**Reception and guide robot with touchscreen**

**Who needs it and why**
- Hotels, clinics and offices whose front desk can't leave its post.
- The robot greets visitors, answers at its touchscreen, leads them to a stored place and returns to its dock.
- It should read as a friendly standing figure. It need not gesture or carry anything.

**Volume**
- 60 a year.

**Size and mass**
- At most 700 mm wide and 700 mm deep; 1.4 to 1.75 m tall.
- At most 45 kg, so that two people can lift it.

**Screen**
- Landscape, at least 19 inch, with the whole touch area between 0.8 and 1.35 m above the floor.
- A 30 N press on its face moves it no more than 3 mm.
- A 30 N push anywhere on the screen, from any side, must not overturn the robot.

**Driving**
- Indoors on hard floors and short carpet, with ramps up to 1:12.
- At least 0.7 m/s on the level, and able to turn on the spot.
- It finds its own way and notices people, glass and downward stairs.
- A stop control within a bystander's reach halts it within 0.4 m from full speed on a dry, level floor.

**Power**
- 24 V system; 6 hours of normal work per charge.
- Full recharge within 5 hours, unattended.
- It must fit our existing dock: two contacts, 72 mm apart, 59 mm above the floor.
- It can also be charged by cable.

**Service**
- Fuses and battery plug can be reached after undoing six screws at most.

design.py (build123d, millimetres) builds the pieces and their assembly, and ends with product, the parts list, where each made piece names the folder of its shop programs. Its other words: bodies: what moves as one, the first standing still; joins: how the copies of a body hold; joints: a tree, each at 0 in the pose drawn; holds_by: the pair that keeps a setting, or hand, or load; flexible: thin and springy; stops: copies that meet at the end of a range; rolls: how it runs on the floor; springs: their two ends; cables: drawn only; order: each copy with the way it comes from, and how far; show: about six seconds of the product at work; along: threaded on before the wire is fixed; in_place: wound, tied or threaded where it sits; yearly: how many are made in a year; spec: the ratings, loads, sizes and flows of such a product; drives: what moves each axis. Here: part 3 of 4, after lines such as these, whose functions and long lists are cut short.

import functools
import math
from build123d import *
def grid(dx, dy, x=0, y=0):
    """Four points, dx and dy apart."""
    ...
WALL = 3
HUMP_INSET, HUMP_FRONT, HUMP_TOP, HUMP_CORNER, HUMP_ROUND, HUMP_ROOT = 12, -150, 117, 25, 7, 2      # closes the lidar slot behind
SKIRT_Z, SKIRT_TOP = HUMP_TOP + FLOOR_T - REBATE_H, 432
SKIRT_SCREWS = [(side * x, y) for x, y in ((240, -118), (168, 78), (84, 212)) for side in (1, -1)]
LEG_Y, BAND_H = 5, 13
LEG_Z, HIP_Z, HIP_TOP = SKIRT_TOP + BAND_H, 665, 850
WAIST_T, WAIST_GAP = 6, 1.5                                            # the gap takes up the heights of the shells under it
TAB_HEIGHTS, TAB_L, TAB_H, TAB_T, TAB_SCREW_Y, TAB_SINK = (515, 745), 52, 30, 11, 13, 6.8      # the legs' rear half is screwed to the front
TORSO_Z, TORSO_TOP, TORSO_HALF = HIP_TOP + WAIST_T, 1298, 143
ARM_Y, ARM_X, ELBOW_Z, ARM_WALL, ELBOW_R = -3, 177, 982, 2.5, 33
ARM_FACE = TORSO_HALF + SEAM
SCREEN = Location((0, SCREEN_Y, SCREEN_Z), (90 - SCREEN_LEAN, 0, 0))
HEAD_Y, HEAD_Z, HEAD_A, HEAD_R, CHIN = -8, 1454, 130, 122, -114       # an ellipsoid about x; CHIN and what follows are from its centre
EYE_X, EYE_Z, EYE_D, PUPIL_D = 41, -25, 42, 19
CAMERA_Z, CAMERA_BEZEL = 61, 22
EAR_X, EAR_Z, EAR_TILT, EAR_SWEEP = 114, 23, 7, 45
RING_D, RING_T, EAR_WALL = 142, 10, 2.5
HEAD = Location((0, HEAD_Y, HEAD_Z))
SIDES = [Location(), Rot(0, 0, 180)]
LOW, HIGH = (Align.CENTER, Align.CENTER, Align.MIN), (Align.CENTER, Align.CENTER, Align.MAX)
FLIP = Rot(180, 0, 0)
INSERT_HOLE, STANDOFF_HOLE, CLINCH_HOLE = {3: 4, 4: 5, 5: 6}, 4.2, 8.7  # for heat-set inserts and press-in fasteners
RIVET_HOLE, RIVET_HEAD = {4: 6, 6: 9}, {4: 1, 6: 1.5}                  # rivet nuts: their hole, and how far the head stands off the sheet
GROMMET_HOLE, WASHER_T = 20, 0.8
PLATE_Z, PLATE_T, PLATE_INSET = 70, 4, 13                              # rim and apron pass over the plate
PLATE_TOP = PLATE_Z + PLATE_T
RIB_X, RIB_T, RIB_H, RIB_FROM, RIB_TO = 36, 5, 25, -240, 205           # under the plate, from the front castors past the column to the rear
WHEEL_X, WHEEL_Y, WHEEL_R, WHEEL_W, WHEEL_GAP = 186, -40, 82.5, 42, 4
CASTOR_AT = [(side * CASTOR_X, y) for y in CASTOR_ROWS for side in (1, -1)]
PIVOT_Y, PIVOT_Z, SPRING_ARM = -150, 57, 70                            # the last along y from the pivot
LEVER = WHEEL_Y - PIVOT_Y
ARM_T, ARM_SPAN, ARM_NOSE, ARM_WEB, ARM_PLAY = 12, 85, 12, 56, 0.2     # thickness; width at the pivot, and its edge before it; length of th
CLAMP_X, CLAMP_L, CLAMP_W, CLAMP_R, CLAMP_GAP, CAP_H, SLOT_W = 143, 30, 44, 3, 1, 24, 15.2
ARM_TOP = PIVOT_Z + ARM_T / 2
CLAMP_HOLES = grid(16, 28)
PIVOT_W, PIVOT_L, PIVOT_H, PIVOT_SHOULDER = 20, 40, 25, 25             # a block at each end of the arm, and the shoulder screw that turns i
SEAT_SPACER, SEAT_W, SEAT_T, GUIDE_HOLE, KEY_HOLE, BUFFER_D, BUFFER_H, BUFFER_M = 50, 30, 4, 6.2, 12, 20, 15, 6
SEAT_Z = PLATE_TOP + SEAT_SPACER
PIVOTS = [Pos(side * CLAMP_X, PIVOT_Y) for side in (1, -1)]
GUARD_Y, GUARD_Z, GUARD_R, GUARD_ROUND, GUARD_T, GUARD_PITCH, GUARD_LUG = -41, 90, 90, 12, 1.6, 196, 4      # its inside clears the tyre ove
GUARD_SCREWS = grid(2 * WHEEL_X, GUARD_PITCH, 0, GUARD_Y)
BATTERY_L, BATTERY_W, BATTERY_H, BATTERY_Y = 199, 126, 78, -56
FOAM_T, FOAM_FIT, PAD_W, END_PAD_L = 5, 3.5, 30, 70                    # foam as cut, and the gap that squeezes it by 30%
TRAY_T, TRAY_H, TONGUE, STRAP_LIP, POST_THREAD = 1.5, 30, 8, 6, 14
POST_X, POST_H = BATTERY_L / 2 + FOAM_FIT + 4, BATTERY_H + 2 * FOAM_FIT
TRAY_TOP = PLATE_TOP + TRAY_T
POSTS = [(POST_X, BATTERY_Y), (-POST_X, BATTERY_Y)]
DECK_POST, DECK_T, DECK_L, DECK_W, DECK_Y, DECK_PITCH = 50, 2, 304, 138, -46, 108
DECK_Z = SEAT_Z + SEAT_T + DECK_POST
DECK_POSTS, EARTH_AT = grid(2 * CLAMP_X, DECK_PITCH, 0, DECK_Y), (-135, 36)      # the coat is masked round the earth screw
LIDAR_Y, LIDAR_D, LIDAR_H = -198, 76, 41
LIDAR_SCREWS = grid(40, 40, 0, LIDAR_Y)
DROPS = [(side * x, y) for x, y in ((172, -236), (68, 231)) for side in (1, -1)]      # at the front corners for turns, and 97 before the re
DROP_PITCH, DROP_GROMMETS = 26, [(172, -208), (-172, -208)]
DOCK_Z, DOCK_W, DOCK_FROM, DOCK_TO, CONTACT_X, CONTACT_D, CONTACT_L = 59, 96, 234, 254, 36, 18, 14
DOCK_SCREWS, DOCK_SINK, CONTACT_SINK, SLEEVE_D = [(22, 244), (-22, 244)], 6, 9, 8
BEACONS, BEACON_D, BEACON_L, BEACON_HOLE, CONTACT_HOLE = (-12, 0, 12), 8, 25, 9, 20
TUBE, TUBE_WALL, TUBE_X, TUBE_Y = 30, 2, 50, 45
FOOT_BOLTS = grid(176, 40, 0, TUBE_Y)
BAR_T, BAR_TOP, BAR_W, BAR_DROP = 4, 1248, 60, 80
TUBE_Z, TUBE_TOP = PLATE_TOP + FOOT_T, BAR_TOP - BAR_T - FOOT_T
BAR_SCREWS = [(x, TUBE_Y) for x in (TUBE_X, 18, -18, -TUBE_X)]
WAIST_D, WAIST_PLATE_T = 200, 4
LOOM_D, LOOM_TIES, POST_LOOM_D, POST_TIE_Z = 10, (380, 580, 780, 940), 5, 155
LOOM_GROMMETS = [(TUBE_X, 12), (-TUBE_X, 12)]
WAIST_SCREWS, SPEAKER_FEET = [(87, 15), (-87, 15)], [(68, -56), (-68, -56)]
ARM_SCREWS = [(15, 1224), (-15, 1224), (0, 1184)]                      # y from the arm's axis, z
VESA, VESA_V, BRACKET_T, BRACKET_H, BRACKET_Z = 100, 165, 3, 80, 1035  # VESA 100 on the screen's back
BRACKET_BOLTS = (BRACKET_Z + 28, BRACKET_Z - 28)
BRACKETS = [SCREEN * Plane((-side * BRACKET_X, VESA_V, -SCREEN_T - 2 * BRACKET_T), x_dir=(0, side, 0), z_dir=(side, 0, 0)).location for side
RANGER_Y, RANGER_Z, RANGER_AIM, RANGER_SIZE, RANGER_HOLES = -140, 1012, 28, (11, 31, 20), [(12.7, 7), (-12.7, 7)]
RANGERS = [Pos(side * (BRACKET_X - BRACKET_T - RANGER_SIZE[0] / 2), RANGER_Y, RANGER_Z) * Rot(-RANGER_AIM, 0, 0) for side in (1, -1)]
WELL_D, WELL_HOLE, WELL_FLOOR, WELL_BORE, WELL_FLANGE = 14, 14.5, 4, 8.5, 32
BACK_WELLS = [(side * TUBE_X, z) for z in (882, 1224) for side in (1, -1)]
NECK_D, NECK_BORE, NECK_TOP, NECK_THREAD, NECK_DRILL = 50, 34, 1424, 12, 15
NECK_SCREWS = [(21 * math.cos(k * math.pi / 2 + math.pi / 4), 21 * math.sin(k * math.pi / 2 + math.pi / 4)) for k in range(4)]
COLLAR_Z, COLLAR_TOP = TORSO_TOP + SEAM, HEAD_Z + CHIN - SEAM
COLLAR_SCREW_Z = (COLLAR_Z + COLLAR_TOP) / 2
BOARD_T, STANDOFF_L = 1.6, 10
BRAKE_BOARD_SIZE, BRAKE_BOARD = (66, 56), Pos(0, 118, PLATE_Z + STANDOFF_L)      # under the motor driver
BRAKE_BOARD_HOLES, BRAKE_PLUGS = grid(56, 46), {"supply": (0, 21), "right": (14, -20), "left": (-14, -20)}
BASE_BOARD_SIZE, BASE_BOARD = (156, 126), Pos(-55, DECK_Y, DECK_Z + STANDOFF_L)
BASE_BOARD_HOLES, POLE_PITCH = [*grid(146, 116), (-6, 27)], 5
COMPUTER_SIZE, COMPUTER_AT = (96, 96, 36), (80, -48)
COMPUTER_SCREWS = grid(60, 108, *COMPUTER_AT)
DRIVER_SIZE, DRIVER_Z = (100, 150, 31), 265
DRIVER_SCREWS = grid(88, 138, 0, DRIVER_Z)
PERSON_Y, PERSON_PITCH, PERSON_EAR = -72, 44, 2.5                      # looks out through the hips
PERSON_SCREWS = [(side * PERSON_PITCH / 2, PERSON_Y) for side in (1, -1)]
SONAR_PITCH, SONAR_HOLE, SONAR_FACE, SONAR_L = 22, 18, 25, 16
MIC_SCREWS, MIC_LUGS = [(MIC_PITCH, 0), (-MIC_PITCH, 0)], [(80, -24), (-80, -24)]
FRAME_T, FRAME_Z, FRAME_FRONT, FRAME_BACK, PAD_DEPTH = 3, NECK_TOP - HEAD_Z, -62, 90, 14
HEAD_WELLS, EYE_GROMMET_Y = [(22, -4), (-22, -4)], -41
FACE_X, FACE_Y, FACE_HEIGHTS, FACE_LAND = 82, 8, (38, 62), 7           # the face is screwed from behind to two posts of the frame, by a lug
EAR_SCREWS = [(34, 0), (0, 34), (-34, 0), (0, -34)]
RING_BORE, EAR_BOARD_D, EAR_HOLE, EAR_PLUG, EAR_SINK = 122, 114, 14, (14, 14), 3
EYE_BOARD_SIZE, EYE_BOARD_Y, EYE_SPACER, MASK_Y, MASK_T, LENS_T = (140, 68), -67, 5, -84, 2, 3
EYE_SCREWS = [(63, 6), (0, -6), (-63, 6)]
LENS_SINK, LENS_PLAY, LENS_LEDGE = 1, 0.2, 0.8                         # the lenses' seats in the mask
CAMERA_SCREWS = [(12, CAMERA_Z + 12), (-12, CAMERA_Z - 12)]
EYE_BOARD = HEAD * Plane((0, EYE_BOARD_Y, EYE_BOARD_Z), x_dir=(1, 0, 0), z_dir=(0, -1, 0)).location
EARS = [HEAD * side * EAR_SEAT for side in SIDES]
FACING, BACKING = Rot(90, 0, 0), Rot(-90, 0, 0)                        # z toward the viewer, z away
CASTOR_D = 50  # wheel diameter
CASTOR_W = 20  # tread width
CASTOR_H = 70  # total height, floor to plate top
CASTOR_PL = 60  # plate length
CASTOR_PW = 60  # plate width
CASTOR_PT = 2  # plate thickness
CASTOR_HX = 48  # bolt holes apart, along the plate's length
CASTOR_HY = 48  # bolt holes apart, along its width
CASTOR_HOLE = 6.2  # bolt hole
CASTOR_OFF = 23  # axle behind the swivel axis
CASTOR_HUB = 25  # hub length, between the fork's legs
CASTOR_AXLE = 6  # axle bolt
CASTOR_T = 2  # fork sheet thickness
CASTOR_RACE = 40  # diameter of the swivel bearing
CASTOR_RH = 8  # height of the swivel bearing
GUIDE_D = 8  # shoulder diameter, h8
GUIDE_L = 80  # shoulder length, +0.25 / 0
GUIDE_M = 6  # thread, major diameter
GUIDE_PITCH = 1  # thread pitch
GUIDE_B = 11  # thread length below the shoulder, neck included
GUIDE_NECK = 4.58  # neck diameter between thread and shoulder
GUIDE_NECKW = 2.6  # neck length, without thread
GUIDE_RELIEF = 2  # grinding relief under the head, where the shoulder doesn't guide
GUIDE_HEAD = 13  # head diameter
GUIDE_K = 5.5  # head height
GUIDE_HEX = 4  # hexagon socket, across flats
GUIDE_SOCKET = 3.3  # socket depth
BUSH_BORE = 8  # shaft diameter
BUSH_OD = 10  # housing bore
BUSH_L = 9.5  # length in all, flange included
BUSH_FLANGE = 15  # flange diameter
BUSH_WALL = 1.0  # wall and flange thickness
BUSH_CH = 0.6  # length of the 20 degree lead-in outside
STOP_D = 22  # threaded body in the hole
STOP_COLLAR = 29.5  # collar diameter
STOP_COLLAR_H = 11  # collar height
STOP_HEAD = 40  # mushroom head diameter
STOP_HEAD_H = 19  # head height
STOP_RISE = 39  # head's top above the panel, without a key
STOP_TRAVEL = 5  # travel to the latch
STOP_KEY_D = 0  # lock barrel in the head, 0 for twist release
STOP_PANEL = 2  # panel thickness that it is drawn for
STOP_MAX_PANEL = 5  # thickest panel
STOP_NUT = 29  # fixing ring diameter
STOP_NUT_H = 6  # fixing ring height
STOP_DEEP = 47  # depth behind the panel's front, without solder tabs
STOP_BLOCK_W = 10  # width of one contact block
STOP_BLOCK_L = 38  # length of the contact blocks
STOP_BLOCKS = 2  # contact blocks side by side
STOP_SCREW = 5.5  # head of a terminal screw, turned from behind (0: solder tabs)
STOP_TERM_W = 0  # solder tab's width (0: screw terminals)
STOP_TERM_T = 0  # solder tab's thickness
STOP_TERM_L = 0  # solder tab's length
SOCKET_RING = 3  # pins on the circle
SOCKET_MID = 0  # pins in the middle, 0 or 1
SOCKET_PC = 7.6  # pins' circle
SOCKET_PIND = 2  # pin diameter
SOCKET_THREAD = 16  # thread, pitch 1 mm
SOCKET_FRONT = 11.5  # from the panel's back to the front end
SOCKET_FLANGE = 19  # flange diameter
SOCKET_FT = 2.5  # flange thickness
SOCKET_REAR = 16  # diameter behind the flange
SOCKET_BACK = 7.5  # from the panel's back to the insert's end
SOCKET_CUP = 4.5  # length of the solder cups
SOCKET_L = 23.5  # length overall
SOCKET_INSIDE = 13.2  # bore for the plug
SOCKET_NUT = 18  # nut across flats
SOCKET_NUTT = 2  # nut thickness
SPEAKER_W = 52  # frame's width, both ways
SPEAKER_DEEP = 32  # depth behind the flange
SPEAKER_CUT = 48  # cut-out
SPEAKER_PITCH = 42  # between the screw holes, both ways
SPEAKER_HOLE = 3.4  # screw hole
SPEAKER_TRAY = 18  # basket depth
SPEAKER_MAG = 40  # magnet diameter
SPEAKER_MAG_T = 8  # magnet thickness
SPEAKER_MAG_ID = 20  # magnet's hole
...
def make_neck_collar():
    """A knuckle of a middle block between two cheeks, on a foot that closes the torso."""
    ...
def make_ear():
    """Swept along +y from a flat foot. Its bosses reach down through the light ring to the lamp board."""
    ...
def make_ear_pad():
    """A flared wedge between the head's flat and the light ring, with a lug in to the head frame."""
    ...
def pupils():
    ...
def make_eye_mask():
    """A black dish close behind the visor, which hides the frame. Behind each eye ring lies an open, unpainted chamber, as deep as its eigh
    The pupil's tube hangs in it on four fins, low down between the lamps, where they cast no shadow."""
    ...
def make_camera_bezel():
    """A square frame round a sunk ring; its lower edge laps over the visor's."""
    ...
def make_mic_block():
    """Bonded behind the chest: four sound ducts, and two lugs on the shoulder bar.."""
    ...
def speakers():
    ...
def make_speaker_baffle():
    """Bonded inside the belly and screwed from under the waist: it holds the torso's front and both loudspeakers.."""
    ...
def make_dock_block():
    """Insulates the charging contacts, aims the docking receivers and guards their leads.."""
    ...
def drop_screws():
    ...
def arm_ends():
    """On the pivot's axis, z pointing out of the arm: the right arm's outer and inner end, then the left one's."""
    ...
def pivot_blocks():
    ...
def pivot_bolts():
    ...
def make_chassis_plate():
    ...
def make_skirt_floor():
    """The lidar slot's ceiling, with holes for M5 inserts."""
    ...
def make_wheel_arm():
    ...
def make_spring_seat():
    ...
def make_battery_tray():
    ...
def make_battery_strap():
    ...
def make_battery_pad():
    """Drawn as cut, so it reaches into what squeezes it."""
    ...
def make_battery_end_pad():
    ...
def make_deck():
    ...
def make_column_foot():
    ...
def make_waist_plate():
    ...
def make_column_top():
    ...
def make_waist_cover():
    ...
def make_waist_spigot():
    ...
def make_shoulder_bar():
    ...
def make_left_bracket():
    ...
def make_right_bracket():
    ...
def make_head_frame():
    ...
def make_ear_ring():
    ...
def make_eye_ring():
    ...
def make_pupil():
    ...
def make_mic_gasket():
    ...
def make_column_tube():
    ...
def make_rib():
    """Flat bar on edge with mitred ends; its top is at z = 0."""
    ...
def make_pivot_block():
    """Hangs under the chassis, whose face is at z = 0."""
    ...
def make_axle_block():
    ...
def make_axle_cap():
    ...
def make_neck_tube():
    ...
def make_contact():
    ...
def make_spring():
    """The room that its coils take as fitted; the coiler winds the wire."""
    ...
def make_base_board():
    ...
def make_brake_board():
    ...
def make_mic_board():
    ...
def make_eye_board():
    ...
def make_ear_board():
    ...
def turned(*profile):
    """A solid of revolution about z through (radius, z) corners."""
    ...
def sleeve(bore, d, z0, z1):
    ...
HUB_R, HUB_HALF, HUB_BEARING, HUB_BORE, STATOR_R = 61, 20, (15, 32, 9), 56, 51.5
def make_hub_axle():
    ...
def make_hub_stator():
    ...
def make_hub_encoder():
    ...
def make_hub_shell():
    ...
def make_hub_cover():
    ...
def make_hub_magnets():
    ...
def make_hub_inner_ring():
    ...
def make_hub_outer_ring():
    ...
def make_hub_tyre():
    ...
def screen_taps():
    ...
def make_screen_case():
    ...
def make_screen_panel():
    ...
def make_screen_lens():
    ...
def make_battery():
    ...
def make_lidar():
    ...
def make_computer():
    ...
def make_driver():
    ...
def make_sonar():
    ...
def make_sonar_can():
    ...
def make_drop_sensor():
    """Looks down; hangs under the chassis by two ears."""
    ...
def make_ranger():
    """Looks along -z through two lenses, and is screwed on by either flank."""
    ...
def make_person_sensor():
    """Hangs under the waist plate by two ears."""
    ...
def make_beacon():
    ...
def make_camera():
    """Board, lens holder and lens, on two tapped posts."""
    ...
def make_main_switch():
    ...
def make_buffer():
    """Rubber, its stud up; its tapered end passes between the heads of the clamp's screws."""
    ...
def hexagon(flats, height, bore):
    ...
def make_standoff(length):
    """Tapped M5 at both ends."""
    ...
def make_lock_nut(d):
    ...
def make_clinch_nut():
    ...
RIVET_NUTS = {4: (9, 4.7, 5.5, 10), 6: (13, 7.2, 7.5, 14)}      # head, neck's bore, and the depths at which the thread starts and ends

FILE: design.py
def make_rivet_nut(d):
    """Drawn before its neck is folded behind the sheet."""
    (head, neck, start, end), r, top = RIVET_NUTS[d], RIVET_HOLE[d] / 2 - 0.05, RIVET_HEAD[d]
    return turned((d / 2, -end), (r - 0.4, -end), (r, 0.4 - end), (r, 0), (head / 2, 0), (head / 2, top), (neck / 2, top), (neck / 2, -start), (d / 2, -start))


def make_snap_bushing():
    """For a plate from z = -PLATE_T to 0, which is too thick for a rubber grommet. Two fingers spring out under it."""
    r, bore, length, barb, tip = GROMMET_HOLE / 2 - 0.05, 8.5, 11, 0.55, -PLATE_T - 0.05
    with BuildPart() as bushing:
        add(turned((r - 0.2, tip - 4), (r + barb, tip), (r - 0.2, tip)))
        Box(3 * r, 5, 2 * length, mode=Mode.INTERSECT)
        add(turned((bore, -length), (r - 0.5, -length), (r, 1 - length), (r, 0), (11.8, 0), (11.8, 1.2), (11, 1.6), (bore + 0.8, 1.6), (bore, 0.8)))
        with Locations((0, 0, tip)):
            Box(3 * r, 7, 0.8, align=LOW, mode=Mode.SUBTRACT)
            with GridLocations(0, 6, 1, 2):
                Box(3 * r, 1, 5.5, align=HIGH, mode=Mode.SUBTRACT)
    return bushing.part


def make_grommet():
    """For the head frame's sheet, from z = -FRAME_T to 0."""
    t, bore, outside, lip = FRAME_T, 15, 25, 2
    with BuildPart() as grommet:
        with Locations((0, 0, lip / 2), (0, 0, -t - lip / 2)):
            Cylinder(outside / 2, lip)
        fillet(grommet.edges(), 0.4 * lip)
        Cylinder(GROMMET_HOLE / 2, t, align=HIGH)
        with Locations((0, 0, lip)):
            Cylinder(bore / 2, t + 2 * lip, align=HIGH, mode=Mode.SUBTRACT)
        fillet(grommet.edges().filter_by(GeomType.CIRCLE).filter_by(lambda edge: abs(edge.radius - bore / 2) < 0.01), 0.2 * lip)
    return grommet.part


def make_contact_sleeve():
    with BuildPart() as spacer:
        Cylinder(SLEEVE_D / 2, DOCK_TO - DOCK_FROM, align=LOW)
        chamfer(spacer.edges().filter_by(GeomType.CIRCLE), 0.2)
        Cylinder(4.3 / 2, DOCK_TO - DOCK_FROM, align=LOW, mode=Mode.SUBTRACT)
        chamfer(spacer.edges().filter_by(GeomType.CIRCLE).sort_by(SortBy.RADIUS)[:2], 0.15)
    return spacer.part


def make_tie(half, corner, bundle, width, t, head):
    """Drawn tight round a bar of this half width and corner radius, and a bundle of leads on its -y side; its head lies at +y."""
    x, r = half - corner, bundle / 2
    dy = half + r - x
    lean = math.atan2(x, dy) + math.asin((corner - r) / math.hypot(x, dy))      # of the strap, from the bar to the bundle
    def loop(out):
        flank = -x - (corner + out) * math.tan(lean / 2)
        return rounded(both_sides([(0, -half - r - (r + out) / math.sin(lean), r + out), (half + out, flank, corner + out), (half + out, half + out, corner + out)]))
    with BuildPart() as tie:
        with Locations((0, half, 0)):
            Box(*head, align=(Align.CENTER, Align.MIN, Align.CENTER))
        extrude(loop(t), width / 2, both=True)
        extrude(loop(0), width, both=True, mode=Mode.SUBTRACT)
    return tie.part


def make_screw(kind, d, length):
    """ISO 4762 cap, ISO 7380 button, ISO 10642 countersunk, ISO 7045 pan or tapping screw: the head bears at z = 0."""
    r, cap = d / 2, {3: 5.5, 4: 7, 5: 8.5, 6: 10, 8: 13}.get(d, 5.5) / 2
    head = {"ISO4762": [(r, 0), (cap, 0), (cap, 0.9 * d), (cap - 0.1 * d, d)], "ISO7380": [(r, 0), (0.875 * d, 0), (0.875 * d, 0.1 * d), (0.7 * d, 0.35 * d), (0.36 * d, 0.55 * d)],
            "ISO10642": [(r, -0.62 * d), (1.12 * d, 0)]}.get(kind, [(r, 0), (cap, 0), (cap, 1.2), (1.8, 2.4)])
    tip = [(0.3, -length), (r, 0.8 * d - length)] if kind == "TAPPING" else [(0.8 * r, -length), (r, 0.1 * d - length)]
    top = head[-1][1]
    with BuildPart() as screw:
        add(turned((0, -length), *tip, *head, (0, top)))
        with BuildSketch(Plane.XY.offset(top)):
            if kind in ("ISO7045", "TAPPING"):
                Rectangle(3, 0.7)
                Rectangle(0.7, 3)
            else:
                RegularPolygon(d * (0.4 if kind == "ISO4762" else 0.31), 6, major_radius=False)
        extrude(amount=-0.4 * d, mode=Mode.SUBTRACT)
    return screw.part


def make_castor_plate():
    with BuildPart() as plate:
        with Locations((0, 0, -CASTOR_PT / 2)):
            Box(CASTOR_PL, CASTOR_PW, CASTOR_PT)
        fillet(plate.edges().filter_by(Axis.Z), 2.5 * CASTOR_PT)
        with GridLocations(CASTOR_HX, CASTOR_HY, 2, 2):
            Hole(CASTOR_HOLE / 2)
        with Locations((0, 0, -CASTOR_PT)):  # upper ball race
            Cone(0.36 * CASTOR_RACE, 0.46 * CASTOR_RACE, 0.45 * CASTOR_RH, rotation=(180, 0, 0), align=(Align.CENTER, Align.CENTER, Align.MIN))
        floor = CASTOR_PT + CASTOR_RH + CASTOR_T
        with Locations((0, 0, -floor / 2 - 0.2)):  # king pin, riveted under the fork
            Cylinder(CASTOR_AXLE / 2 + 1, floor + 0.4 - CASTOR_PT)
        with Locations((0, 0, -floor - 0.2)):
            Cone(0.8 * CASTOR_AXLE + 1, 0.6 * CASTOR_AXLE, 0.3 * CASTOR_AXLE, rotation=(180, 0, 0), align=(Align.CENTER, Align.CENTER, Align.MIN))
        Cylinder(0.8 * CASTOR_AXLE, CASTOR_PT, mode=Mode.SUBTRACT)  # the pin's head lies sunk in the plate
    return plate.part


def make_castor_fork():
    top, axle = -CASTOR_PT - CASTOR_RH, CASTOR_D / 2 - CASTOR_H
    with BuildPart() as fork:
        with BuildSketch(Plane.YZ):  # bent sheet: a crown and two legs
            with Locations((0, top - CASTOR_H)):
                RectangleRounded(CASTOR_HUB + 2 * CASTOR_T, 2 * CASTOR_H, 2.5 * CASTOR_T)
                RectangleRounded(CASTOR_HUB, 2 * CASTOR_H - 2 * CASTOR_T, 1.5 * CASTOR_T, mode=Mode.SUBTRACT)
        extrude(amount=2 * CASTOR_D, both=True)
        with BuildSketch(Plane.XZ):  # outline from the side
            with Locations((-CASTOR_OFF, axle)):
                Circle(1.3 * CASTOR_AXLE)
            with Locations((0, top - CASTOR_RH / 2)):
                Rectangle(CASTOR_RACE, CASTOR_RH)
            make_hull()
        extrude(amount=CASTOR_D, both=True, mode=Mode.INTERSECT)
        with Locations((0, 0, top)):  # lower ball race
            Cone(CASTOR_RACE / 2, 0.46 * CASTOR_RACE, 0.5 * CASTOR_RH, align=(Align.CENTER, Align.CENTER, Align.MIN))
        with Locations((0, 0, top)):
            Cylinder(CASTOR_AXLE / 2 + 1.1, 3 * CASTOR_RH, mode=Mode.SUBTRACT)
        with Locations(Location((-CASTOR_OFF, 0, axle), (90, 0, 0))):
            Cylinder(CASTOR_AXLE / 2, CASTOR_HUB + 2 * CASTOR_T + 1.6 * CASTOR_AXLE)
        for side in (-1, 1):  # bolt head and nut
            with BuildSketch(Plane((-CASTOR_OFF, side * (CASTOR_HUB / 2 + CASTOR_T), axle), (1, 0, 0), (0, side, 0))):
                RegularPolygon(0.8 * CASTOR_AXLE, 6, major_radius=False)
            extrude(amount=0.65 * CASTOR_AXLE)
    return fork.part


def make_castor_wheel():
    with BuildPart() as wheel:
        with Locations(Location((-CASTOR_OFF, 0, CASTOR_D / 2 - CASTOR_H), (90, 0, 0))):
            Cylinder(CASTOR_D / 2, CASTOR_W)
        fillet(wheel.edges().filter_by(GeomType.CIRCLE), 0.16 * CASTOR_W)
        for side in (-1, 1):
            with Locations(Location((-CASTOR_OFF, side * CASTOR_W / 2, CASTOR_D / 2 - CASTOR_H), (90, 0, 0))):
                Cylinder(0.38 * CASTOR_D, 0.06 * CASTOR_W, mode=Mode.SUBTRACT)  # the rim lies in from the tread
                Cylinder(0.33 * CASTOR_D, 0.6 * CASTOR_W, mode=Mode.SUBTRACT)
        with Locations(Location((-CASTOR_OFF, 0, CASTOR_D / 2 - CASTOR_H), (90, 0, 0))):
            Cylinder(0.9 * CASTOR_AXLE + 2, CASTOR_HUB - 0.4)
            Cylinder(CASTOR_AXLE / 2 + 0.1, 2 * CASTOR_HUB, mode=Mode.SUBTRACT)
    return wheel.part


def make_shoulder_screw(length):
    down = (Align.CENTER, Align.CENTER, Align.MAX)
    with BuildPart() as screw:
        with Locations((0, 0, length + GUIDE_K)):
            Cylinder(GUIDE_HEAD / 2, GUIDE_K, align=down)
        chamfer(screw.edges().group_by(Axis.Z)[-1], 0.04 * GUIDE_HEAD)
        with BuildSketch(Plane.XY.offset(length + GUIDE_K)):
            RegularPolygon(GUIDE_HEX / 2, 6, major_radius=False)
        extrude(amount=-GUIDE_SOCKET, mode=Mode.SUBTRACT)
        with Locations((0, 0, length)):
            Cylinder(0.47 * GUIDE_D, GUIDE_RELIEF, align=down)
        with Locations((0, 0, length - GUIDE_RELIEF)):
            Cylinder(GUIDE_D / 2, length - GUIDE_RELIEF, align=down)  # the ground shoulder
        chamfer(screw.edges().group_by(Axis.Z)[0], 0.03 * GUIDE_D)
        Cylinder(GUIDE_NECK / 2, GUIDE_NECKW, align=down)
        with Locations((0, 0, -GUIDE_NECKW)):
            Cylinder(GUIDE_M / 2, GUIDE_B - GUIDE_NECKW, align=down)  # the thread, at its major diameter
        chamfer(screw.edges().group_by(Axis.Z)[0], 0.6 * GUIDE_PITCH)
    return screw.part

def make_bush_bush():
    lead = BUSH_CH * math.tan(math.radians(20))
    with BuildPart() as bush:
        with Locations((0, 0, BUSH_WALL - BUSH_L)):
            Cylinder(BUSH_OD / 2, BUSH_L, align=(Align.CENTER, Align.CENTER, Align.MIN))
        chamfer(bush.edges().filter_by(GeomType.CIRCLE).sort_by(Axis.Z)[0], BUSH_CH, lead, reference=bush.faces().filter_by(GeomType.CYLINDER)[0])
        Cylinder(BUSH_FLANGE / 2, BUSH_WALL, align=(Align.CENTER, Align.CENTER, Align.MIN))
        Cylinder(BUSH_BORE / 2, 3 * BUSH_L, mode=Mode.SUBTRACT)
        fillet(bush.edges().filter_by(GeomType.CIRCLE).group_by(Axis.Z)[-1].sort_by(SortBy.RADIUS)[0], 0.9 * BUSH_WALL)  # the bend
        with Locations((0, -BUSH_FLANGE / 2, 0)):
            Box(0.1 + 0.008 * BUSH_OD, BUSH_FLANGE, 3 * BUSH_L, mode=Mode.SUBTRACT)  # the joint
    return bush.part


def make_stop_body():
    with BuildPart() as body:
        Cylinder(STOP_COLLAR / 2, STOP_COLLAR_H, align=(Align.CENTER, Align.CENTER, Align.MIN))
        fillet(body.edges().group_by(Axis.Z)[-1], 1.2)
        Cylinder(STOP_D / 2, STOP_MAX_PANEL + STOP_NUT_H + 2, rotation=(180, 0, 0), align=(Align.CENTER, Align.CENTER, Align.MIN))
        with Locations((0, 0, STOP_COLLAR_H)):
            Cylinder(0.41 * STOP_D + 0.15, 2 * STOP_TRAVEL + 2, mode=Mode.SUBTRACT)  # the head's stem slides here
    return body.part


def make_stop_head():
    with BuildPart() as head:
        with Locations((0, 0, STOP_RISE - STOP_HEAD_H / 2)):
            Cylinder(STOP_HEAD / 2, STOP_HEAD_H)
        fillet(head.edges().group_by(Axis.Z)[-1], 0.5 * STOP_HEAD_H)
        fillet(head.edges().group_by(Axis.Z)[0], 1.5)
        with Locations((0, 0, STOP_COLLAR_H - 0.8)):
            Cylinder(0.41 * STOP_D, STOP_RISE - STOP_COLLAR_H - 2, align=(Align.CENTER, Align.CENTER, Align.MIN))
        if STOP_KEY_D:
            with Locations((0, 0, STOP_RISE - 1)):
                Cylinder(STOP_KEY_D / 2, 5, align=(Align.CENTER, Align.CENTER, Align.MIN))
            with Locations((0, 0, STOP_RISE + 4)):
                Box(2, 0.55 * STOP_KEY_D, 6, mode=Mode.SUBTRACT)  # keyway
        else:
            with BuildSketch(Plane.XY.offset(STOP_RISE)):  # arrows that show the way to turn
                for a in (0, 120, 240):
                    SlotArc(CenterArc((0, 0), 0.19 * STOP_HEAD, a, 60), 0.035 * STOP_HEAD)
                    with Locations(Location((0.19 * STOP_HEAD * math.cos(math.radians(a)), 0.19 * STOP_HEAD * math.sin(math.radians(a)), 0), (0, 0, a + 30))):
                        RegularPolygon(0.07 * STOP_HEAD, 3)
            extrude(amount=-0.7, mode=Mode.SUBTRACT)
    return head.part


def make_stop_nut():
    with BuildPart() as nut:
        with Locations((0, 0, -STOP_PANEL - STOP_NUT_H / 2)):
            Cylinder(STOP_NUT / 2, STOP_NUT_H)
            with PolarLocations(STOP_NUT / 2, 12):
                Cylinder(0.05 * STOP_NUT, STOP_NUT_H, mode=Mode.SUBTRACT)
            Cylinder(STOP_D / 2, STOP_NUT_H, mode=Mode.SUBTRACT)
    return nut.part


def make_stop_contacts():
    top = -STOP_MAX_PANEL - STOP_NUT_H - 2
    with BuildPart() as contacts:
        with Locations((0, 0, top - 3)):
            Box(STOP_COLLAR, STOP_COLLAR, 6)  # coupling on the body's end
        fillet(contacts.edges().filter_by(Axis.Z), 2)
        with Locations((0, 0, (top - 6 - STOP_DEEP) / 2)):
            with GridLocations(STOP_BLOCK_W, 0, STOP_BLOCKS, 1):
                Box(STOP_BLOCK_W - 0.3, STOP_BLOCK_L, STOP_DEEP + top - 6)
        if STOP_SCREW:
            with GridLocations(STOP_BLOCK_W, STOP_BLOCK_L, STOP_BLOCKS, 2):
                with Locations((0, 0, 8 - STOP_DEEP)):
                    Box(4.5, 12, 4.5, mode=Mode.SUBTRACT)  # the wire goes in at the block's end
            with GridLocations(STOP_BLOCK_W, STOP_BLOCK_L - 10, STOP_BLOCKS, 2):
                with Locations((0, 0, -STOP_DEEP)):
                    Cylinder(STOP_SCREW / 2 + 0.5, 6, mode=Mode.SUBTRACT)
                with Locations((0, 0, 2.2 - STOP_DEEP)):
                    Cylinder(STOP_SCREW / 2, 2.4)  # terminal screw, sunk
                with Locations((0, 0, 1 - STOP_DEEP)):
                    Box(STOP_SCREW, 1, 1.6, mode=Mode.SUBTRACT)
        else:
            with Locations((0, 0, -STOP_DEEP - STOP_TERM_L / 2)):
                with GridLocations(STOP_BLOCK_W, STOP_BLOCK_L - 1.6 * STOP_TERM_W, STOP_BLOCKS, 2):
                    Box(STOP_TERM_W, STOP_TERM_T, STOP_TERM_L)
    return contacts.part


def make_socket_shell():
    with BuildPart() as shell:
        with BuildSketch(Plane.XY.offset(-SOCKET_BACK)):
            Circle(SOCKET_REAR / 2)
        extrude(amount=SOCKET_BACK)
        with BuildSketch(Plane.XY.offset(-SOCKET_FT)):
            Circle(SOCKET_FLANGE / 2)
        extrude(amount=SOCKET_FT)
        with BuildSketch():
            Circle(SOCKET_THREAD / 2)
        extrude(amount=SOCKET_FRONT)
        chamfer(shell.faces().sort_by(Axis.Z)[-1].edges(), 0.4)
        Cylinder(SOCKET_INSIDE / 2, 3 * SOCKET_L, mode=Mode.SUBTRACT)
        with Locations((0, SOCKET_INSIDE / 2, 0)):  # the slot for the plug's key
            Box(2.2, 1.2, SOCKET_FRONT + 1, align=(Align.CENTER, Align.CENTER, Align.MIN), mode=Mode.SUBTRACT)
    return shell.part


def make_socket_insert():
    with BuildPart() as insert:
        with Locations((0, 0, -SOCKET_BACK)):
            Cylinder(SOCKET_INSIDE / 2, SOCKET_BACK + 1, align=(Align.CENTER, Align.CENTER, Align.MIN))
        with PolarLocations(SOCKET_PC / 2, SOCKET_RING, start_angle=90 + 180 / SOCKET_RING):
            Cylinder(SOCKET_PIND / 2, 3 * SOCKET_L, mode=Mode.SUBTRACT)
        if SOCKET_MID:
            Cylinder(SOCKET_PIND / 2, 3 * SOCKET_L, mode=Mode.SUBTRACT)
    return insert.part


def make_socket_pins():
    with BuildPart() as pins:
        with BuildSketch(Plane.XY.offset(-SOCKET_BACK - SOCKET_CUP)) as ends:
            with PolarLocations(SOCKET_PC / 2, SOCKET_RING, start_angle=90 + 180 / SOCKET_RING):
                Circle(SOCKET_PIND / 2)
            if SOCKET_MID:
                Circle(SOCKET_PIND / 2)
        extrude(amount=SOCKET_L - 2)
        chamfer(pins.faces().group_by(Axis.Z)[-1].edges(), 0.2 * SOCKET_PIND)
        with BuildSketch(Plane.XY.offset(-SOCKET_BACK - SOCKET_CUP)):  # hollow ends for the solder
            with PolarLocations(SOCKET_PC / 2, SOCKET_RING, start_angle=90 + 180 / SOCKET_RING):
                Circle(0.32 * SOCKET_PIND)
            if SOCKET_MID:
                Circle(0.32 * SOCKET_PIND)
        extrude(amount=SOCKET_CUP - 0.5, mode=Mode.SUBTRACT)
    return pins.part


def make_socket_nut():
    with BuildPart() as nut:
        with BuildSketch(Plane.XY.offset(2)):
            RegularPolygon(SOCKET_NUT / 2, 6, major_radius=False)
            Circle(SOCKET_THREAD / 2 + 0.04, mode=Mode.SUBTRACT)
        extrude(amount=SOCKET_NUTT)
    return nut.part


def make_speaker_frame():
    a, b = SPEAKER_CUT / 2 - 1.5, min(SPEAKER_MAG / 2 + 3, SPEAKER_CUT / 2 - 2)
    with BuildPart() as frame:
        with BuildSketch(Plane.XZ):  # 0.8 mm sheet, pressed to a bowl
            with BuildLine():
                Polyline((0, -SPEAKER_TRAY), (b, -SPEAKER_TRAY), (a + 0.9, 0), (a + 0.9, 0.8), (a, 0.8), (b - 0.9, -SPEAKER_TRAY + 0.8), (0, -SPEAKER_TRAY + 0.8), close=True)
            make_face()
        revolve(axis=Axis.Z)
        with PolarLocations((a + b) / 2, 4):
            with Locations((0, 0, -SPEAKER_TRAY * 0.48)):
                Box(12, SPEAKER_CUT * 0.42, SPEAKER_TRAY * 0.5, mode=Mode.SUBTRACT)  # windows behind the cone
        with BuildSketch():
            with BuildSketch(mode=Mode.PRIVATE) as rounds:
                Circle(SPEAKER_W / 2)
                with GridLocations(SPEAKER_PITCH, SPEAKER_PITCH, 2, 2):
                    Circle(SPEAKER_HOLE)
            make_hull(rounds.sketch.edges())
            Circle(a, mode=Mode.SUBTRACT)
            with GridLocations(SPEAKER_PITCH, SPEAKER_PITCH, 2, 2):
                Circle(SPEAKER_HOLE / 2, mode=Mode.SUBTRACT)
        extrude(amount=0.8)
        with Locations((0, 0, -SPEAKER_TRAY), (0, 0, -SPEAKER_TRAY - SPEAKER_PLATE - SPEAKER_MAG_T)):
            Cylinder(SPEAKER_MAG / 2 - 1, SPEAKER_PLATE, align=(Align.CENTER, Align.CENTER, Align.MAX))
        with Locations((0, 0, -SPEAKER_TRAY)):
            Cylinder(SPEAKER_MAG_ID / 2 - 2, SPEAKER_DEEP - SPEAKER_TRAY, align=(Align.CENTER, Align.CENTER, Align.MAX))  # the pole
    return frame.part


def make_speaker_magnet():
    with BuildPart() as magnet:
        with Locations((0, 0, -SPEAKER_TRAY - SPEAKER_PLATE)):
            Cylinder(SPEAKER_MAG / 2, SPEAKER_MAG_T, align=(Align.CENTER, Align.CENTER, Align.MAX))
            Cylinder(SPEAKER_MAG_ID / 2, SPEAKER_MAG_T, align=(Align.CENTER, Align.CENTER, Align.MAX), mode=Mode.SUBTRACT)
        chamfer(magnet.edges().filter_by(GeomType.CIRCLE), 0.5)
    return magnet.part


def make_speaker_cone():
    a, c, low, roll = SPEAKER_CUT / 2 - 1.5, SPEAKER_MAG_ID / 2 - 1.4, -SPEAKER_TRAY + 2.5, 0.08 * SPEAKER_W
    with BuildPart() as cone:
        with BuildSketch(Plane.XZ):  # edge, half-round roll, cone and dust cap: one curve drawn twice, 0.4 mm apart
            with BuildLine():
                for z in (0.8, 1.2):
                    Line((a + 1.5, z), (a - 0.5, z))
                    ThreePointArc((a - 0.5, z), (a - 0.5 - roll / 2, z + 0.35 * roll), (a - 0.5 - roll, z))
                    Line((a - 0.5 - roll, z), (c, low + z))
                    ThreePointArc((c, low + z), (c / 2, low + z + 0.26 * c), (0, low + z + 0.35 * c))
                Line((a + 1.5, 0.8), (a + 1.5, 1.2))
                Line((0, low + 0.35 * c + 0.8), (0, low + 0.35 * c + 1.2))
            make_face()
        revolve(axis=Axis.Z)
        with BuildSketch(Plane.XY.offset(0.8)):  # the card ring that holds the edge down
            Circle(SPEAKER_W / 2 - 0.5)
            Circle(a + 0.5, mode=Mode.SUBTRACT)
            with GridLocations(SPEAKER_PITCH, SPEAKER_PITCH, 2, 2):
                Circle(SPEAKER_HOLE, mode=Mode.SUBTRACT)
        extrude(amount=1.2)
    return cone.part


def make_speaker_terminals():
    inner = SPEAKER_MAG / 2 - 0.9
    long = min(SPEAKER_CUT / 2 - 0.8, SPEAKER_MAG / 2 + 8) - inner  # so that the tags pass the cut-out
    with BuildPart() as terminals:
        with Locations((0, -inner, -SPEAKER_TRAY)):
            Box(10, 2.8, 1, align=(Align.CENTER, Align.MAX, Align.MAX))  # fibre board under the bowl's floor
        with Locations((-3, -inner, -SPEAKER_TRAY - 1), (3, -inner, -SPEAKER_TRAY - 1)):
            Box(2.4, long, 0.5, align=(Align.CENTER, Align.MAX, Align.MAX))
    return terminals.part


def make_lug_terminal():
    with BuildPart() as terminal:
        with BuildSketch():
            Circle(LUG_B / 2)
            with Locations((LUG_F / 2 - 0.1, 0)):
                Rectangle(LUG_F - 0.2, 0.85 * LUG_BARREL)  # the neck, which runs into the barrel
            Circle(LUG_HOLE / 2, mode=Mode.SUBTRACT)
        extrude(amount=LUG_T)
        with BuildSketch(Plane.YZ.offset(LUG_F - 0.8)):
            with Locations((0, LUG_BARREL / 2)):
                Circle(LUG_BARREL / 2)
                Circle(LUG_BARREL / 2 - LUG_T, mode=Mode.SUBTRACT)
        extrude(amount=LUG_BARRELL)
    return terminal.part


def make_lug_sleeve():
    with BuildPart() as sleeve:
        with BuildSketch(Plane.YZ.offset(LUG_F)):
            with Locations((0, LUG_BARREL / 2)):
                Circle(LUG_SLEEVE / 2)
                Circle(LUG_BARREL / 2 + 0.03, mode=Mode.SUBTRACT)
        extrude(amount=LUG_H)
        fillet(sleeve.edges().filter_by(GeomType.CIRCLE).group_by(Axis.X)[-1].sort_by(SortBy.RADIUS)[-1], 0.2)
    return sleeve.part


# ======== Where the copies stand

def at(points, z, turn=Location()):
    return [Pos(x, y, z) * turn for x, y in points]


def splices(edge):
    """At an arc's centre or a line's middle, x pointing out; on both sides unless it lies across the middle."""
    origin = edge.arc_center if edge.geom_type == GeomType.CIRCLE else edge @ 0.5
    out = (edge % 0.5).cross(Vector(0, 0, 1))
    out *= math.copysign(1, out.dot(edge @ 0.5))
    return [Plane((side * origin.X, origin.Y), x_dir=(side * out.X, out.Y), z_dir=(0, 0, 1)).location for side in (1, -1)[:1 + (origin.X > 1)]]


CASTORS = at(CASTOR_AT, PLATE_Z, Rot(0, 0, -90))      # right, left; front, then rear
HUBS = [Pos(side * WHEEL_X, WHEEL_Y, WHEEL_R) * Plane((0, 0, 0), x_dir=(0, side, 0), z_dir=(side, 0, 0)).location for side in (1, -1)]
CLAMPS = [Pos(side * CLAMP_X, WHEEL_Y) for side in (1, -1)]
CAP_TOP = WHEEL_R + CLAMP_GAP / 2 + CAP_H
WHEEL_ARMS = [pivot * Pos(0, 0, PIVOT_Z) * Rot(0, turn, 0) * Pos(0, 0, -ARM_T / 2) for pivot, turn in zip(PIVOTS, (0, 180))]
GUARDS = [Pos(side * WHEEL_X, GUARD_Y, PLATE_TOP) * turn for side, turn in zip((1, -1), SIDES)]
FRONT_SPLICE, CORNER_SPLICES, TAIL_SPLICE, SIDE_SPLICES = (splices(edge) for edge in base_edges())
LEGS = [Pos(0, LEG_Y) * side for side in SIDES]
SONARS = [*skirt_sonars(), *(leg * leg_sonar() for leg in LEGS)]
ARMS = [Pos(0, ARM_Y) * side for side in SIDES]
TUBE_NUTS = [Pos(x, TUBE_Y + TUBE / 2, z) * BACKING for x, z in DRIVER_SCREWS + BACK_WELLS]
M4_RIVET_NUTS = [*at(COMPUTER_SCREWS, DECK_Z + DECK_T), *TUBE_NUTS, *(HEAD * Pos(x, FRAME_BACK, z) * BACKING for x, z in HEAD_WELLS)]      # computer, driver, back, back of the head
M6_RIVET_NUTS = [Pos(side * (TUBE_X + TUBE / 2), TUBE_Y, z) * Rot(0, 90 * side, 0) for side in (1, -1) for z in BRACKET_BOLTS]
WELLS = [nut * Pos(0, 0, RIVET_HEAD[4]) for nut in M4_RIVET_NUTS[8:]]
TABS = [[Pos(0, LEG_Y, z) * Rot(0, turn, 0) for turn in (180, 0)] for z in TAB_HEIGHTS]
CLINCH_NUTS = [castor * Pos(x, y, PLATE_T) for castor in CASTORS for x, y in grid(CASTOR_HX, CASTOR_HY)]
FACE_INSERTS = [HEAD * Pos(side * FACE_X, FACE_Y, z) * BACKING for side in (1, -1) for z in FACE_HEIGHTS]
M4_INSERTS = [*at(MIC_LUGS, BAR_TOP, FLIP), *at(SPEAKER_FEET, TORSO_Z, FLIP), *hand_inserts(1), *hand_inserts(-1), *FACE_INSERTS]
GROMMETS = [*at(DROP_GROMMETS, PLATE_TOP), *at(LOOM_GROMMETS, HIP_TOP), Pos(0, HEAD_Y, BAR_TOP)]
HEAD_GROMMETS = [HEAD * place for place in (*at([(0, 0), (0, EYE_GROMMET_Y)], FRAME_Z + FRAME_T), Pos(0, FRAME_FRONT, CAMERA_Z) * FACING)]
COLUMN_TIES = [Pos(side * TUBE_X, TUBE_Y, z) for z in LOOM_TIES for side in (1, -1)]
POST_TIES = at(DECK_POSTS[1::2], POST_TIE_Z)
CONTACTS = [Pos(side * CONTACT_X, DOCK_TO, DOCK_Z) * BACKING for side in (1, -1)]
LUGS = [*(Pos(side * CONTACT_X, DOCK_FROM - WASHER_T, DOCK_Z) * FACING * Rot(0, 0, 90 + 100 * side) for side in (1, -1)), Pos(*EARTH_AT, PLATE_TOP + WASHER_T) * Rot(0, 0, 90)]
PADS = [*(Pos(0, BATTERY_Y, TRAY_TOP) * side * place for place in (Pos(0, 38), Pos(0, BATTERY_W / 2 + FOAM_FIT - FOAM_T, 2 * TRAY_T + TRAY_H / 2) * BACKING) for side in SIDES), Pos(0, BATTERY_Y, TRAY_TOP + POST_H - FOAM_T)]
COMPUTER = Pos(*COMPUTER_AT, DECK_Z + DECK_T + RIVET_HEAD[4])
DRIVER = Pos(0, TUBE_Y + TUBE / 2 + RIVET_HEAD[4], DRIVER_Z) * BACKING
BOARD_SEATS = [board * Pos(x, y) for board, holes in ((BASE_BOARD, BASE_BOARD_HOLES), (BRAKE_BOARD, BRAKE_BOARD_HOLES)) for x, y in holes]
MIC_BOARD = mic_seat() * Rot(0, 180, 0)
STOP, STOP_OUT, STOP_IN = SIDES[1] * panel_seats("stop")[0], *panel_seats("stop")[1:]
SWITCH, SWITCH_OUT, SWITCH_IN = panel_seats("switch")
SOCKET, SOCKET_OUT, SOCKET_IN = panel_seats("socket")

# Each set of screws: standard, diameter, length and places (z points out of the work). Machine screws without a lock nut take a threadlocker that spares plastics
SCREWS = {
    "Castor screw": ("ISO7380", 6, 10, [castor * Pos(x, y, -CASTOR_PT) * FLIP for castor in CASTORS for x, y in grid(CASTOR_HX, CASTOR_HY)]),
    "Clamp screw": ("ISO4762", 6, 55, [clamp * Pos(x, y, CAP_TOP) for clamp in CLAMPS for x, y in CLAMP_HOLES]),
    "Pivot block screw": ("ISO7380", 6, 16, at(pivot_bolts(), PLATE_TOP)),
    "Guard screw": ("ISO7380", 4, 8, at(GUARD_SCREWS, PLATE_TOP + GUARD_LUG)),
    "Lidar screw": ("ISO7045", 3, 8, at(LIDAR_SCREWS, PLATE_Z, FLIP)),
    "Drop sensor screw": ("ISO7045", 3, 6, at(drop_screws(), PLATE_Z - 2, FLIP)),
    "Range finder screw": ("ISO7045", 3, 14, [ranger * Pos(-side * RANGER_SIZE[0] / 2, y, z) * Rot(0, -90 * side, 0) for side, ranger in zip((1, -1), RANGERS) for y, z in RANGER_HOLES]),
    "Person sensor screw": ("ISO7045", 3, 6, at(PERSON_SCREWS, HIP_TOP - WAIST_PLATE_T - PERSON_EAR, FLIP)),
    "Dock block screw": ("ISO4762", 4, 20, at(DOCK_SCREWS, 2 * DOCK_Z - PLATE_Z + DOCK_SINK, FLIP)),
    "Contact screw": ("ISO10642", 4, 45, [contact * Pos(0, 0, CONTACT_L) for contact in CONTACTS]),
    "Post screw": ("ISO4762", 5, 12, at(POSTS, TRAY_TOP + POST_H + TRAY_T) + at(DECK_POSTS, DECK_Z + DECK_T) + at(POSTS, PLATE_Z, FLIP)),
    "Seat screw": ("ISO4762", 5, 70, at(DECK_POSTS, PLATE_Z, FLIP)),
    "Earth screw": ("ISO7380", 4, 12, [LUGS[2] * Pos(0, 0, LUG_T)]),
    "Foot bolt": ("ISO4762", 8, 25, at(FOOT_BOLTS, TUBE_Z)),
    "Board screw": ("ISO7045", 3, 6, [seat * Pos(0, 0, BOARD_T) for seat in BOARD_SEATS]),
    "Computer screw": ("ISO7380", 4, 16, [nut * Pos(0, 0, RIVET_HEAD[4] + 2) for nut in M4_RIVET_NUTS[:4]]),
    "Driver screw": ("ISO7380", 4, 16, [nut * Pos(0, 0, RIVET_HEAD[4] + 2) for nut in M4_RIVET_NUTS[4:8]]),
    "Skirt screw": ("ISO4762", 5, 55, at(SKIRT_SCREWS, PLATE_Z, FLIP)),
    "Seam screw": ("ISO10642", 3, 12, [LEGS[1] * seat for seat in tab_seats()]),
    "Waist screw": ("ISO4762", 4, 10, at(WAIST_SCREWS, TORSO_Z)),
    "Baffle screw": ("ISO4762", 4, 16, at(SPEAKER_FEET, HIP_TOP - WAIST_PLATE_T, FLIP)),
    "Bar screw": ("ISO4762", 6, 10, at(BAR_SCREWS, BAR_TOP)),
    "Neck screw": ("ISO4762", 4, 12, [Pos(0, HEAD_Y) * place for place in at(NECK_SCREWS, BAR_TOP - BAR_T, FLIP) + at(NECK_SCREWS, NECK_TOP + FRAME_T)]),
    "Mic block screw": ("ISO4762", 4, 10, at(MIC_LUGS, BAR_TOP - BAR_T, FLIP)),
    "Mic board screw": ("TAPPING", 2.9, 9.5, [MIC_BOARD * Pos(x, y, BOARD_T) for x, y in MIC_SCREWS]),
    "Speaker screw": ("TAPPING", 2.9, 9.5, [speaker * Pos(x, y) * FLIP for speaker in speakers() for x, y in grid(SPEAKER_PITCH, SPEAKER_PITCH)]),
    "Screen screw": ("ISO4762", 4, 10, [place * Pos(0, 0, -BRACKET_T) * FLIP for place in (SCREEN * tap for tap in screen_taps())]),
    "Hand screw": ("ISO7380", 4, 10, [insert * Pos(0, 0, BRACKET_T) for side in (1, -1) for insert in hand_inserts(side)]),
    "Bracket bolt": ("ISO4762", 6, 20, [nut * Pos(0, 0, RIVET_HEAD[6] + BRACKET_T) for nut in M6_RIVET_NUTS]),
    "Arm screw": ("ISO4762", 5, 12, [arm * Pos(ARM_FACE - BAR_T, y, z) * Rot(0, -90, 0) for arm in ARMS for y, z in ARM_SCREWS]),
    "Well screw": ("ISO4762", 4, 16, [well * Pos(0, 0, WELL_FLOOR) for well in WELLS]),
    "Collar screw": ("ISO4762", 4, 12, [Pos(0, HEAD_Y + NECK_D / 2 + 5, COLLAR_SCREW_Z) * BACKING]),
    "Eye screw": ("TAPPING", 2.9, 19, [HEAD * Pos(x, FRAME_FRONT + FRAME_T, z) * BACKING for x, z in EYE_SCREWS]),
    "Camera screw": ("ISO7045", 3, 8, [HEAD * Pos(x, FRAME_FRONT + FRAME_T, z) * BACKING for x, z in CAMERA_SCREWS]),
    "Ear screw": ("TAPPING", 2.9, 22, [ear * Pos(x, y, EAR_SINK - PAD_DEPTH) * FLIP for ear in EARS for x, y in EAR_SCREWS]),
    "Face screw": ("ISO7380", 4, 10, [insert * Pos(0, 0, FRAME_T) for insert in FACE_INSERTS]),
}


def copies(shape, places):
    return [place * shape for place in places]


def screws(name):
    return copies(make_screw(*SCREWS[name][:3]), SCREWS[name][3])


if __name__ == "__main__":
    assembly = Compound(children=[
        Pos(0, 0, PLATE_Z) * make_chassis_plate(),  # Chassis plate-1
        *copies(make_rib(), at([(RIB_X, 0), (-RIB_X, 0)], PLATE_Z)),  # Chassis rib
        *copies(make_castor_plate(), CASTORS),  # Castor plate
        *copies(make_castor_fork(), CASTORS),  # Castor fork
        *copies(make_castor_wheel(), CASTORS),  # Castor wheel
        *copies(make_clinch_nut(), CLINCH_NUTS),  # Clinch nut
        *copies(make_wheel_arm(), WHEEL_ARMS),  # Wheel arm
        *copies(make_pivot_block(), at(pivot_blocks(), PLATE_Z)),  # Pivot block
        *copies(make_bush_bush(), [end * Pos(0, 0, ARM_PLAY + BUSH_WALL) * FLIP for end in arm_ends()]),  # Pivot bush
        *copies(make_shoulder_screw(PIVOT_SHOULDER), arm_ends()),  # Pivot screw
        *copies(make_spring_seat(), [pivot * Pos(0, 0, SEAT_Z) for pivot in PIVOTS]),  # Spring seat
        *copies(make_spring(), [pivot * Pos(0, SPRING_ARM, ARM_TOP) for pivot in PIVOTS]),  # Wheel spring
        *copies(make_shoulder_screw(GUIDE_L), [pivot * Pos(0, SPRING_ARM, SEAT_Z) * FLIP for pivot in PIVOTS]),  # Spring guide
        *copies(make_buffer(), [pivot * Pos(0, LEVER, SEAT_Z) for pivot in PIVOTS]),  # Bump stop
        *copies(make_axle_block(), [clamp * Pos(0, 0, ARM_TOP) for clamp in CLAMPS]),  # Axle block
        *copies(make_axle_cap(), [clamp * Pos(0, 0, CAP_TOP) * FLIP for clamp in CLAMPS]),  # Axle cap
        *copies(make_hub_axle(), HUBS),  # Hub motor axle
        *copies(make_hub_stator(), HUBS),  # Hub motor stator
        *copies(make_hub_encoder(), HUBS),  # Hub motor encoder
        *copies(make_hub_inner_ring(), [hub * Pos(0, 0, z) for hub in HUBS for z in (-HUB_HALF, 7)]),  # Hub bearing inner ring
        *copies(make_hub_outer_ring(), [hub * Pos(0, 0, z) for hub in HUBS for z in (-HUB_HALF, 7)]),  # Hub bearing outer ring
        *copies(make_hub_magnets(), HUBS),  # Hub motor magnets
        *copies(make_hub_shell(), HUBS),  # Hub motor shell
        *copies(make_hub_cover(), HUBS),  # Hub motor cover
        *copies(make_hub_tyre(), HUBS),  # Tyre
        *copies(make_lock_nut(6), [pivot * Pos(0, SPRING_ARM, SEAT_Z + SEAT_T) for pivot in PIVOTS]),  # Lock nut M6
        *copies(make_wheel_guard(), GUARDS),  # Wheel guard
        BRAKE_BOARD * make_brake_board(),  # Brake board-1
        Pos(0, LIDAR_Y, PLATE_TOP) * make_lidar(),  # Lidar-1
        *copies(make_drop_sensor(), at(DROPS, PLATE_Z)),  # Drop sensor
        Pos(0, (DOCK_FROM + DOCK_TO) / 2, DOCK_Z) * make_dock_block(),  # Dock block-1
        *copies(make_contact(), CONTACTS),  # Charging contact
        *copies(make_contact_sleeve(), [contact * FLIP for contact in CONTACTS]),  # Contact sleeve
        *copies(sleeve(4.3, 9, 0, WASHER_T), [lug * FLIP for lug in LUGS]),  # Washer M4
        *copies(make_lug_terminal(), LUGS),  # Ring terminal
        *copies(make_lug_sleeve(), LUGS),  # Ring terminal sleeve
        *copies(make_lock_nut(4), [lug * Pos(0, 0, LUG_T) for lug in LUGS[:2]] + at([EARTH_AT], PLATE_Z, FLIP)),  # Lock nut M4
        *copies(make_beacon(), [Pos(x, DOCK_FROM, DOCK_Z) * BACKING for x in BEACONS]),  # Docking receiver
        Pos(0, BATTERY_Y, PLATE_TOP) * make_battery_tray(),  # Battery tray-1
        *copies(make_battery_pad(), PADS),  # Battery pad
        Pos(0, BATTERY_Y, TRAY_TOP + FOAM_FIT) * make_battery(),  # Battery-1
        *copies(make_battery_end_pad(), [Pos(side * BATTERY_L / 2, BATTERY_Y, TRAY_TOP + POST_H / 2) * Rot(0, 90 * side, 0) for side in (1, -1)]),  # Battery end pad
        *copies(make_standoff(POST_H), at(POSTS, TRAY_TOP)),  # Battery post
        Pos(0, BATTERY_Y, TRAY_TOP + POST_H) * make_battery_strap(),  # Battery strap-1
        Pos(0, 0, PLATE_TOP) * make_column_foot(),  # Column foot-1
        *copies(make_column_tube(), at([(TUBE_X, TUBE_Y), (-TUBE_X, TUBE_Y)], TUBE_Z)),  # Column tube
        Pos(0, 0, HIP_TOP - WAIST_PLATE_T) * make_waist_plate(),  # Waist plate-1
        Pos(0, 0, TUBE_TOP) * make_column_top(),  # Column top-1
        *copies(make_rivet_nut(4), M4_RIVET_NUTS),  # Rivet nut M4
        *copies(make_rivet_nut(6), M6_RIVET_NUTS),  # Rivet nut M6
        *copies(make_snap_bushing(), GROMMETS),  # Grommet
        *copies(make_tie(TUBE / 2, 2 * TUBE_WALL, LOOM_D, 4.8, 1.3, (8, 5.6, 7.9)), COLUMN_TIES),  # Column cable tie
        *copies(make_tie(4.65, 4, POST_LOOM_D, 3.6, 1.2, (6.4, 4.6, 6.2)), POST_TIES),  # Post cable tie
        Pos(0, PERSON_Y, HIP_TOP - WAIST_PLATE_T) * make_person_sensor(),  # Person sensor-1
        *copies(make_lock_nut(8), at(FOOT_BOLTS, PLATE_Z, FLIP)),  # Lock nut M8
        *copies(sleeve(5.3, 10, 0, SEAT_SPACER), at(DECK_POSTS, PLATE_TOP)),  # Seat spacer
        *copies(make_standoff(DECK_POST), at(DECK_POSTS, SEAT_Z + SEAT_T)),  # Deck post
        Pos(0, 0, DECK_Z) * make_deck(),  # Deck-1
        *copies(sleeve(3, STANDOFF_HOLE, 0, STANDOFF_L), [seat * Pos(0, 0, -STANDOFF_L) for seat in BOARD_SEATS]),  # Board standoff
        BASE_BOARD * make_base_board(),  # Base board-1
        COMPUTER * make_computer(),  # Navigation computer-1
        DRIVER * make_driver(),  # Motor driver-1
        *copies(sleeve(5.3, 10, 0, HUMP_TOP - WALL - PLATE_TOP), at(SKIRT_SCREWS, PLATE_TOP)),  # Rim spacer
        Location() * make_base_rim(),  # Base rim-1
        Location() * make_apron(),  # Apron-1
        FRONT_SPLICE[0] * make_front_splice(),  # Front splice-1
        *copies(make_corner_splice(), CORNER_SPLICES),  # Corner splice
        *copies(make_side_splice(), SIDE_SPLICES),  # Side splice
        TAIL_SPLICE[0] * make_tail_splice(),  # Tail splice-1
        Pos(0, 0, HUMP_TOP) * make_skirt_floor(),  # Skirt floor-1
        *copies(sleeve(5, 6, -6, 0), at(SKIRT_SCREWS, HUMP_TOP, FLIP) + [screw * Pos(0, 0, -BAR_T) for screw in SCREWS["Arm screw"][3]]),  # Insert M5
        Location() * make_skirt(),  # Skirt-1
        SWITCH * Pos(0, 0, SWITCH_OUT) * make_main_switch(),  # Main switch-1
        SWITCH * Pos(0, 0, SWITCH_IN) * FLIP * hexagon(24, 3, 22),  # Main switch nut-1

        SOCKET * Pos(0, 0, SOCKET_IN) * make_socket_shell(),  # Charge socket shell-1
        SOCKET * Pos(0, 0, SOCKET_IN) * make_socket_insert(),  # Charge socket insert-1
        SOCKET * Pos(0, 0, SOCKET_IN) * make_socket_pins(),  # Charge socket pins-1
        SOCKET * Pos(0, 0, SOCKET_OUT - 2) * make_socket_nut(),  # Charge socket nut-1
        *copies(make_sonar(), SONARS),  # Sonar
        *copies(make_sonar_can(), [sonar * Pos(side * SONAR_PITCH / 2, 0) for sonar in SONARS for side in (1, -1)]),  # Sonar transducer
        Pos(0, LEG_Y, SKIRT_TOP) * make_band(),  # Band-1
        LEGS[0] * make_leg_front(),  # Leg front-1
        LEGS[1] * make_leg_back(),  # Leg back-1
        *copies(make_hip_shell(), LEGS),  # Hip shell
        *copies(make_leg_tab(), TABS[0]),  # Leg tab
        *copies(make_hip_tab(), TABS[1]),  # Hip tab
        *copies(sleeve(3, 4, -6, 0), [LEGS[0] * insert for insert in tab_inserts()]),  # Insert M3
        Pos(0, 0, HIP_TOP) * make_waist_cover(),  # Waist cover-1
        *copies(make_waist_spigot(), [leg * Pos(0, 0, HIP_TOP - WAIST_T) for leg in LEGS]),  # Waist spigot
        Pos(0, 0, BAR_TOP) * Rot(0, 180, 0) * make_shoulder_bar(),  # Shoulder bar-1
        Pos(0, HEAD_Y, BAR_TOP) * make_neck_tube(),  # Neck tube-1
        Location() * make_torso_front(),  # Torso front-1
        *copies(make_torso_tab(), SIDES),  # Torso tab
        Location() * make_mic_block(),  # Microphone block-1
        *copies(sleeve(4, 5, -6, 0), M4_INSERTS),  # Insert M4
        mic_seat() * make_mic_gasket(),  # Microphone gasket-1
        MIC_BOARD * make_mic_board(),  # Microphone board-1
        Location() * make_speaker_baffle(),  # Speaker baffle-1
        *copies(make_speaker_frame(), speakers()),  # Loudspeaker frame
        *copies(make_speaker_magnet(), speakers()),  # Loudspeaker magnet
        *copies(make_speaker_cone(), speakers()),  # Loudspeaker cone
        *copies(make_speaker_terminals(), speakers()),  # Loudspeaker terminals
        SCREEN * make_screen_case(),  # Screen case-1
        SCREEN * make_screen_panel(),  # Screen panel-1
        SCREEN * make_screen_lens(),  # Screen camera-1
        BRACKETS[0] * make_left_bracket(),  # Left screen bracket-1
        BRACKETS[1] * make_right_bracket(),  # Right screen bracket-1
        *copies(make_ranger(), RANGERS),  # Range finder
        Location() * make_right_forearm(),  # Right forearm-1
        Location() * make_left_forearm(),  # Left forearm-1
        *copies(make_upper_arm(), ARMS),  # Upper arm
        SIDES[1] * make_torso_back(),  # Torso back-1
        SIDES[1] * make_waist_wells(),  # Waist screw wells-1
        SIDES[1] * make_shoulder_wells(),  # Shoulder screw wells-1
        STOP * Pos(0, 0, STOP_OUT) * make_stop_body(),  # Stop button body-1
        STOP * Pos(0, 0, STOP_OUT) * make_stop_head(),  # Stop button head-1
        STOP * Pos(0, 0, STOP_IN + STOP_PANEL) * make_stop_nut(),  # Stop button nut-1
        STOP * Pos(0, 0, STOP_OUT) * make_stop_contacts(),  # Stop button contacts-1
        Pos(0, HEAD_Y, COLLAR_Z) * make_neck_collar(),  # Neck collar-1
        HEAD * Pos(0, 0, FRAME_Z) * make_head_frame(),  # Head frame-1
        *copies(make_grommet(), HEAD_GROMMETS),  # Head grommet
        *copies(sleeve(3.2, 6, 0, EYE_SPACER), [HEAD * Pos(x, FRAME_FRONT, z) * FACING for x, z in EYE_SCREWS]),  # Eye board spacer
        EYE_BOARD * make_eye_board(),  # Eye board-1
        HEAD * make_eye_mask(),  # Eye mask-1
        *copies(make_eye_ring(), [HEAD * Pos(side * EYE_X, MASK_Y + LENS_SINK - LENS_T / 2, EYE_Z) * turn * FACING * Pos(0, 0, -LENS_T / 2) for side, turn in zip((1, -1), SIDES)]),  # Eye ring
        *copies(make_pupil(), [HEAD * Pos(x, MASK_Y + LENS_SINK, z) * FACING for x, z in pupils()]),  # Pupil
        HEAD * Pos(0, FRAME_FRONT, CAMERA_Z) * FACING * make_camera(),  # Camera-1
        HEAD * make_head_front(),  # Head front-1
        HEAD * make_crown_tab(),  # Crown tab-1
        HEAD * make_visor(),  # Visor-1
        HEAD * make_camera_bezel(),  # Camera bezel-1
        HEAD * SIDES[1] * make_head_back(),  # Head back-1
        HEAD * SIDES[1] * make_head_wells(),  # Head screw wells-1
        *copies(make_ear_pad(), EARS),  # Ear pad
        *copies(make_ear_board(), EARS),  # Ear board
        *copies(make_ear_ring(), EARS),  # Ear light ring
        *copies(make_ear(), [ear * Pos(0, 0, RING_T) * Rot(0, 0, 90 - side * EAR_SWEEP) for ear, side in zip(EARS, (1, -1))]),  # Ear
        *screws("Castor screw"),  # Castor screw
        *screws("Clamp screw"),  # Clamp screw
        *screws("Pivot block screw"),  # Pivot block screw
        *screws("Guard screw"),  # Guard screw
        *screws("Lidar screw"),  # Lidar screw
        *screws("Drop sensor screw"),  # Drop sensor screw
        *screws("Range finder screw"),  # Range finder screw
        *screws("Person sensor screw"),  # Person sensor screw
        *screws("Dock block screw"),  # Dock block screw
        *screws("Contact screw"),  # Contact screw
        *screws("Post screw"),  # Post screw
        *screws("Seat screw"),  # Seat screw
        *screws("Earth screw"),  # Earth screw
        *screws("Foot bolt"),  # Foot bolt
        *screws("Board screw"),  # Board screw
        *screws("Computer screw"),  # Computer screw
        *screws("Driver screw"),  # Driver screw
        *screws("Skirt screw"),  # Skirt screw
        *screws("Seam screw"),  # Seam screw
        *screws("Waist screw"),  # Waist screw
        *screws("Baffle screw"),  # Baffle screw
        *screws("Bar screw"),  # Bar screw
        *screws("Neck screw"),  # Neck screw
        *screws("Mic block screw"),  # Mic block screw
        *screws("Mic board screw"),  # Mic board screw
        *screws("Speaker screw"),  # Speaker screw
        *screws("Screen screw"),  # Screen screw
        *screws("Hand screw"),  # Hand screw
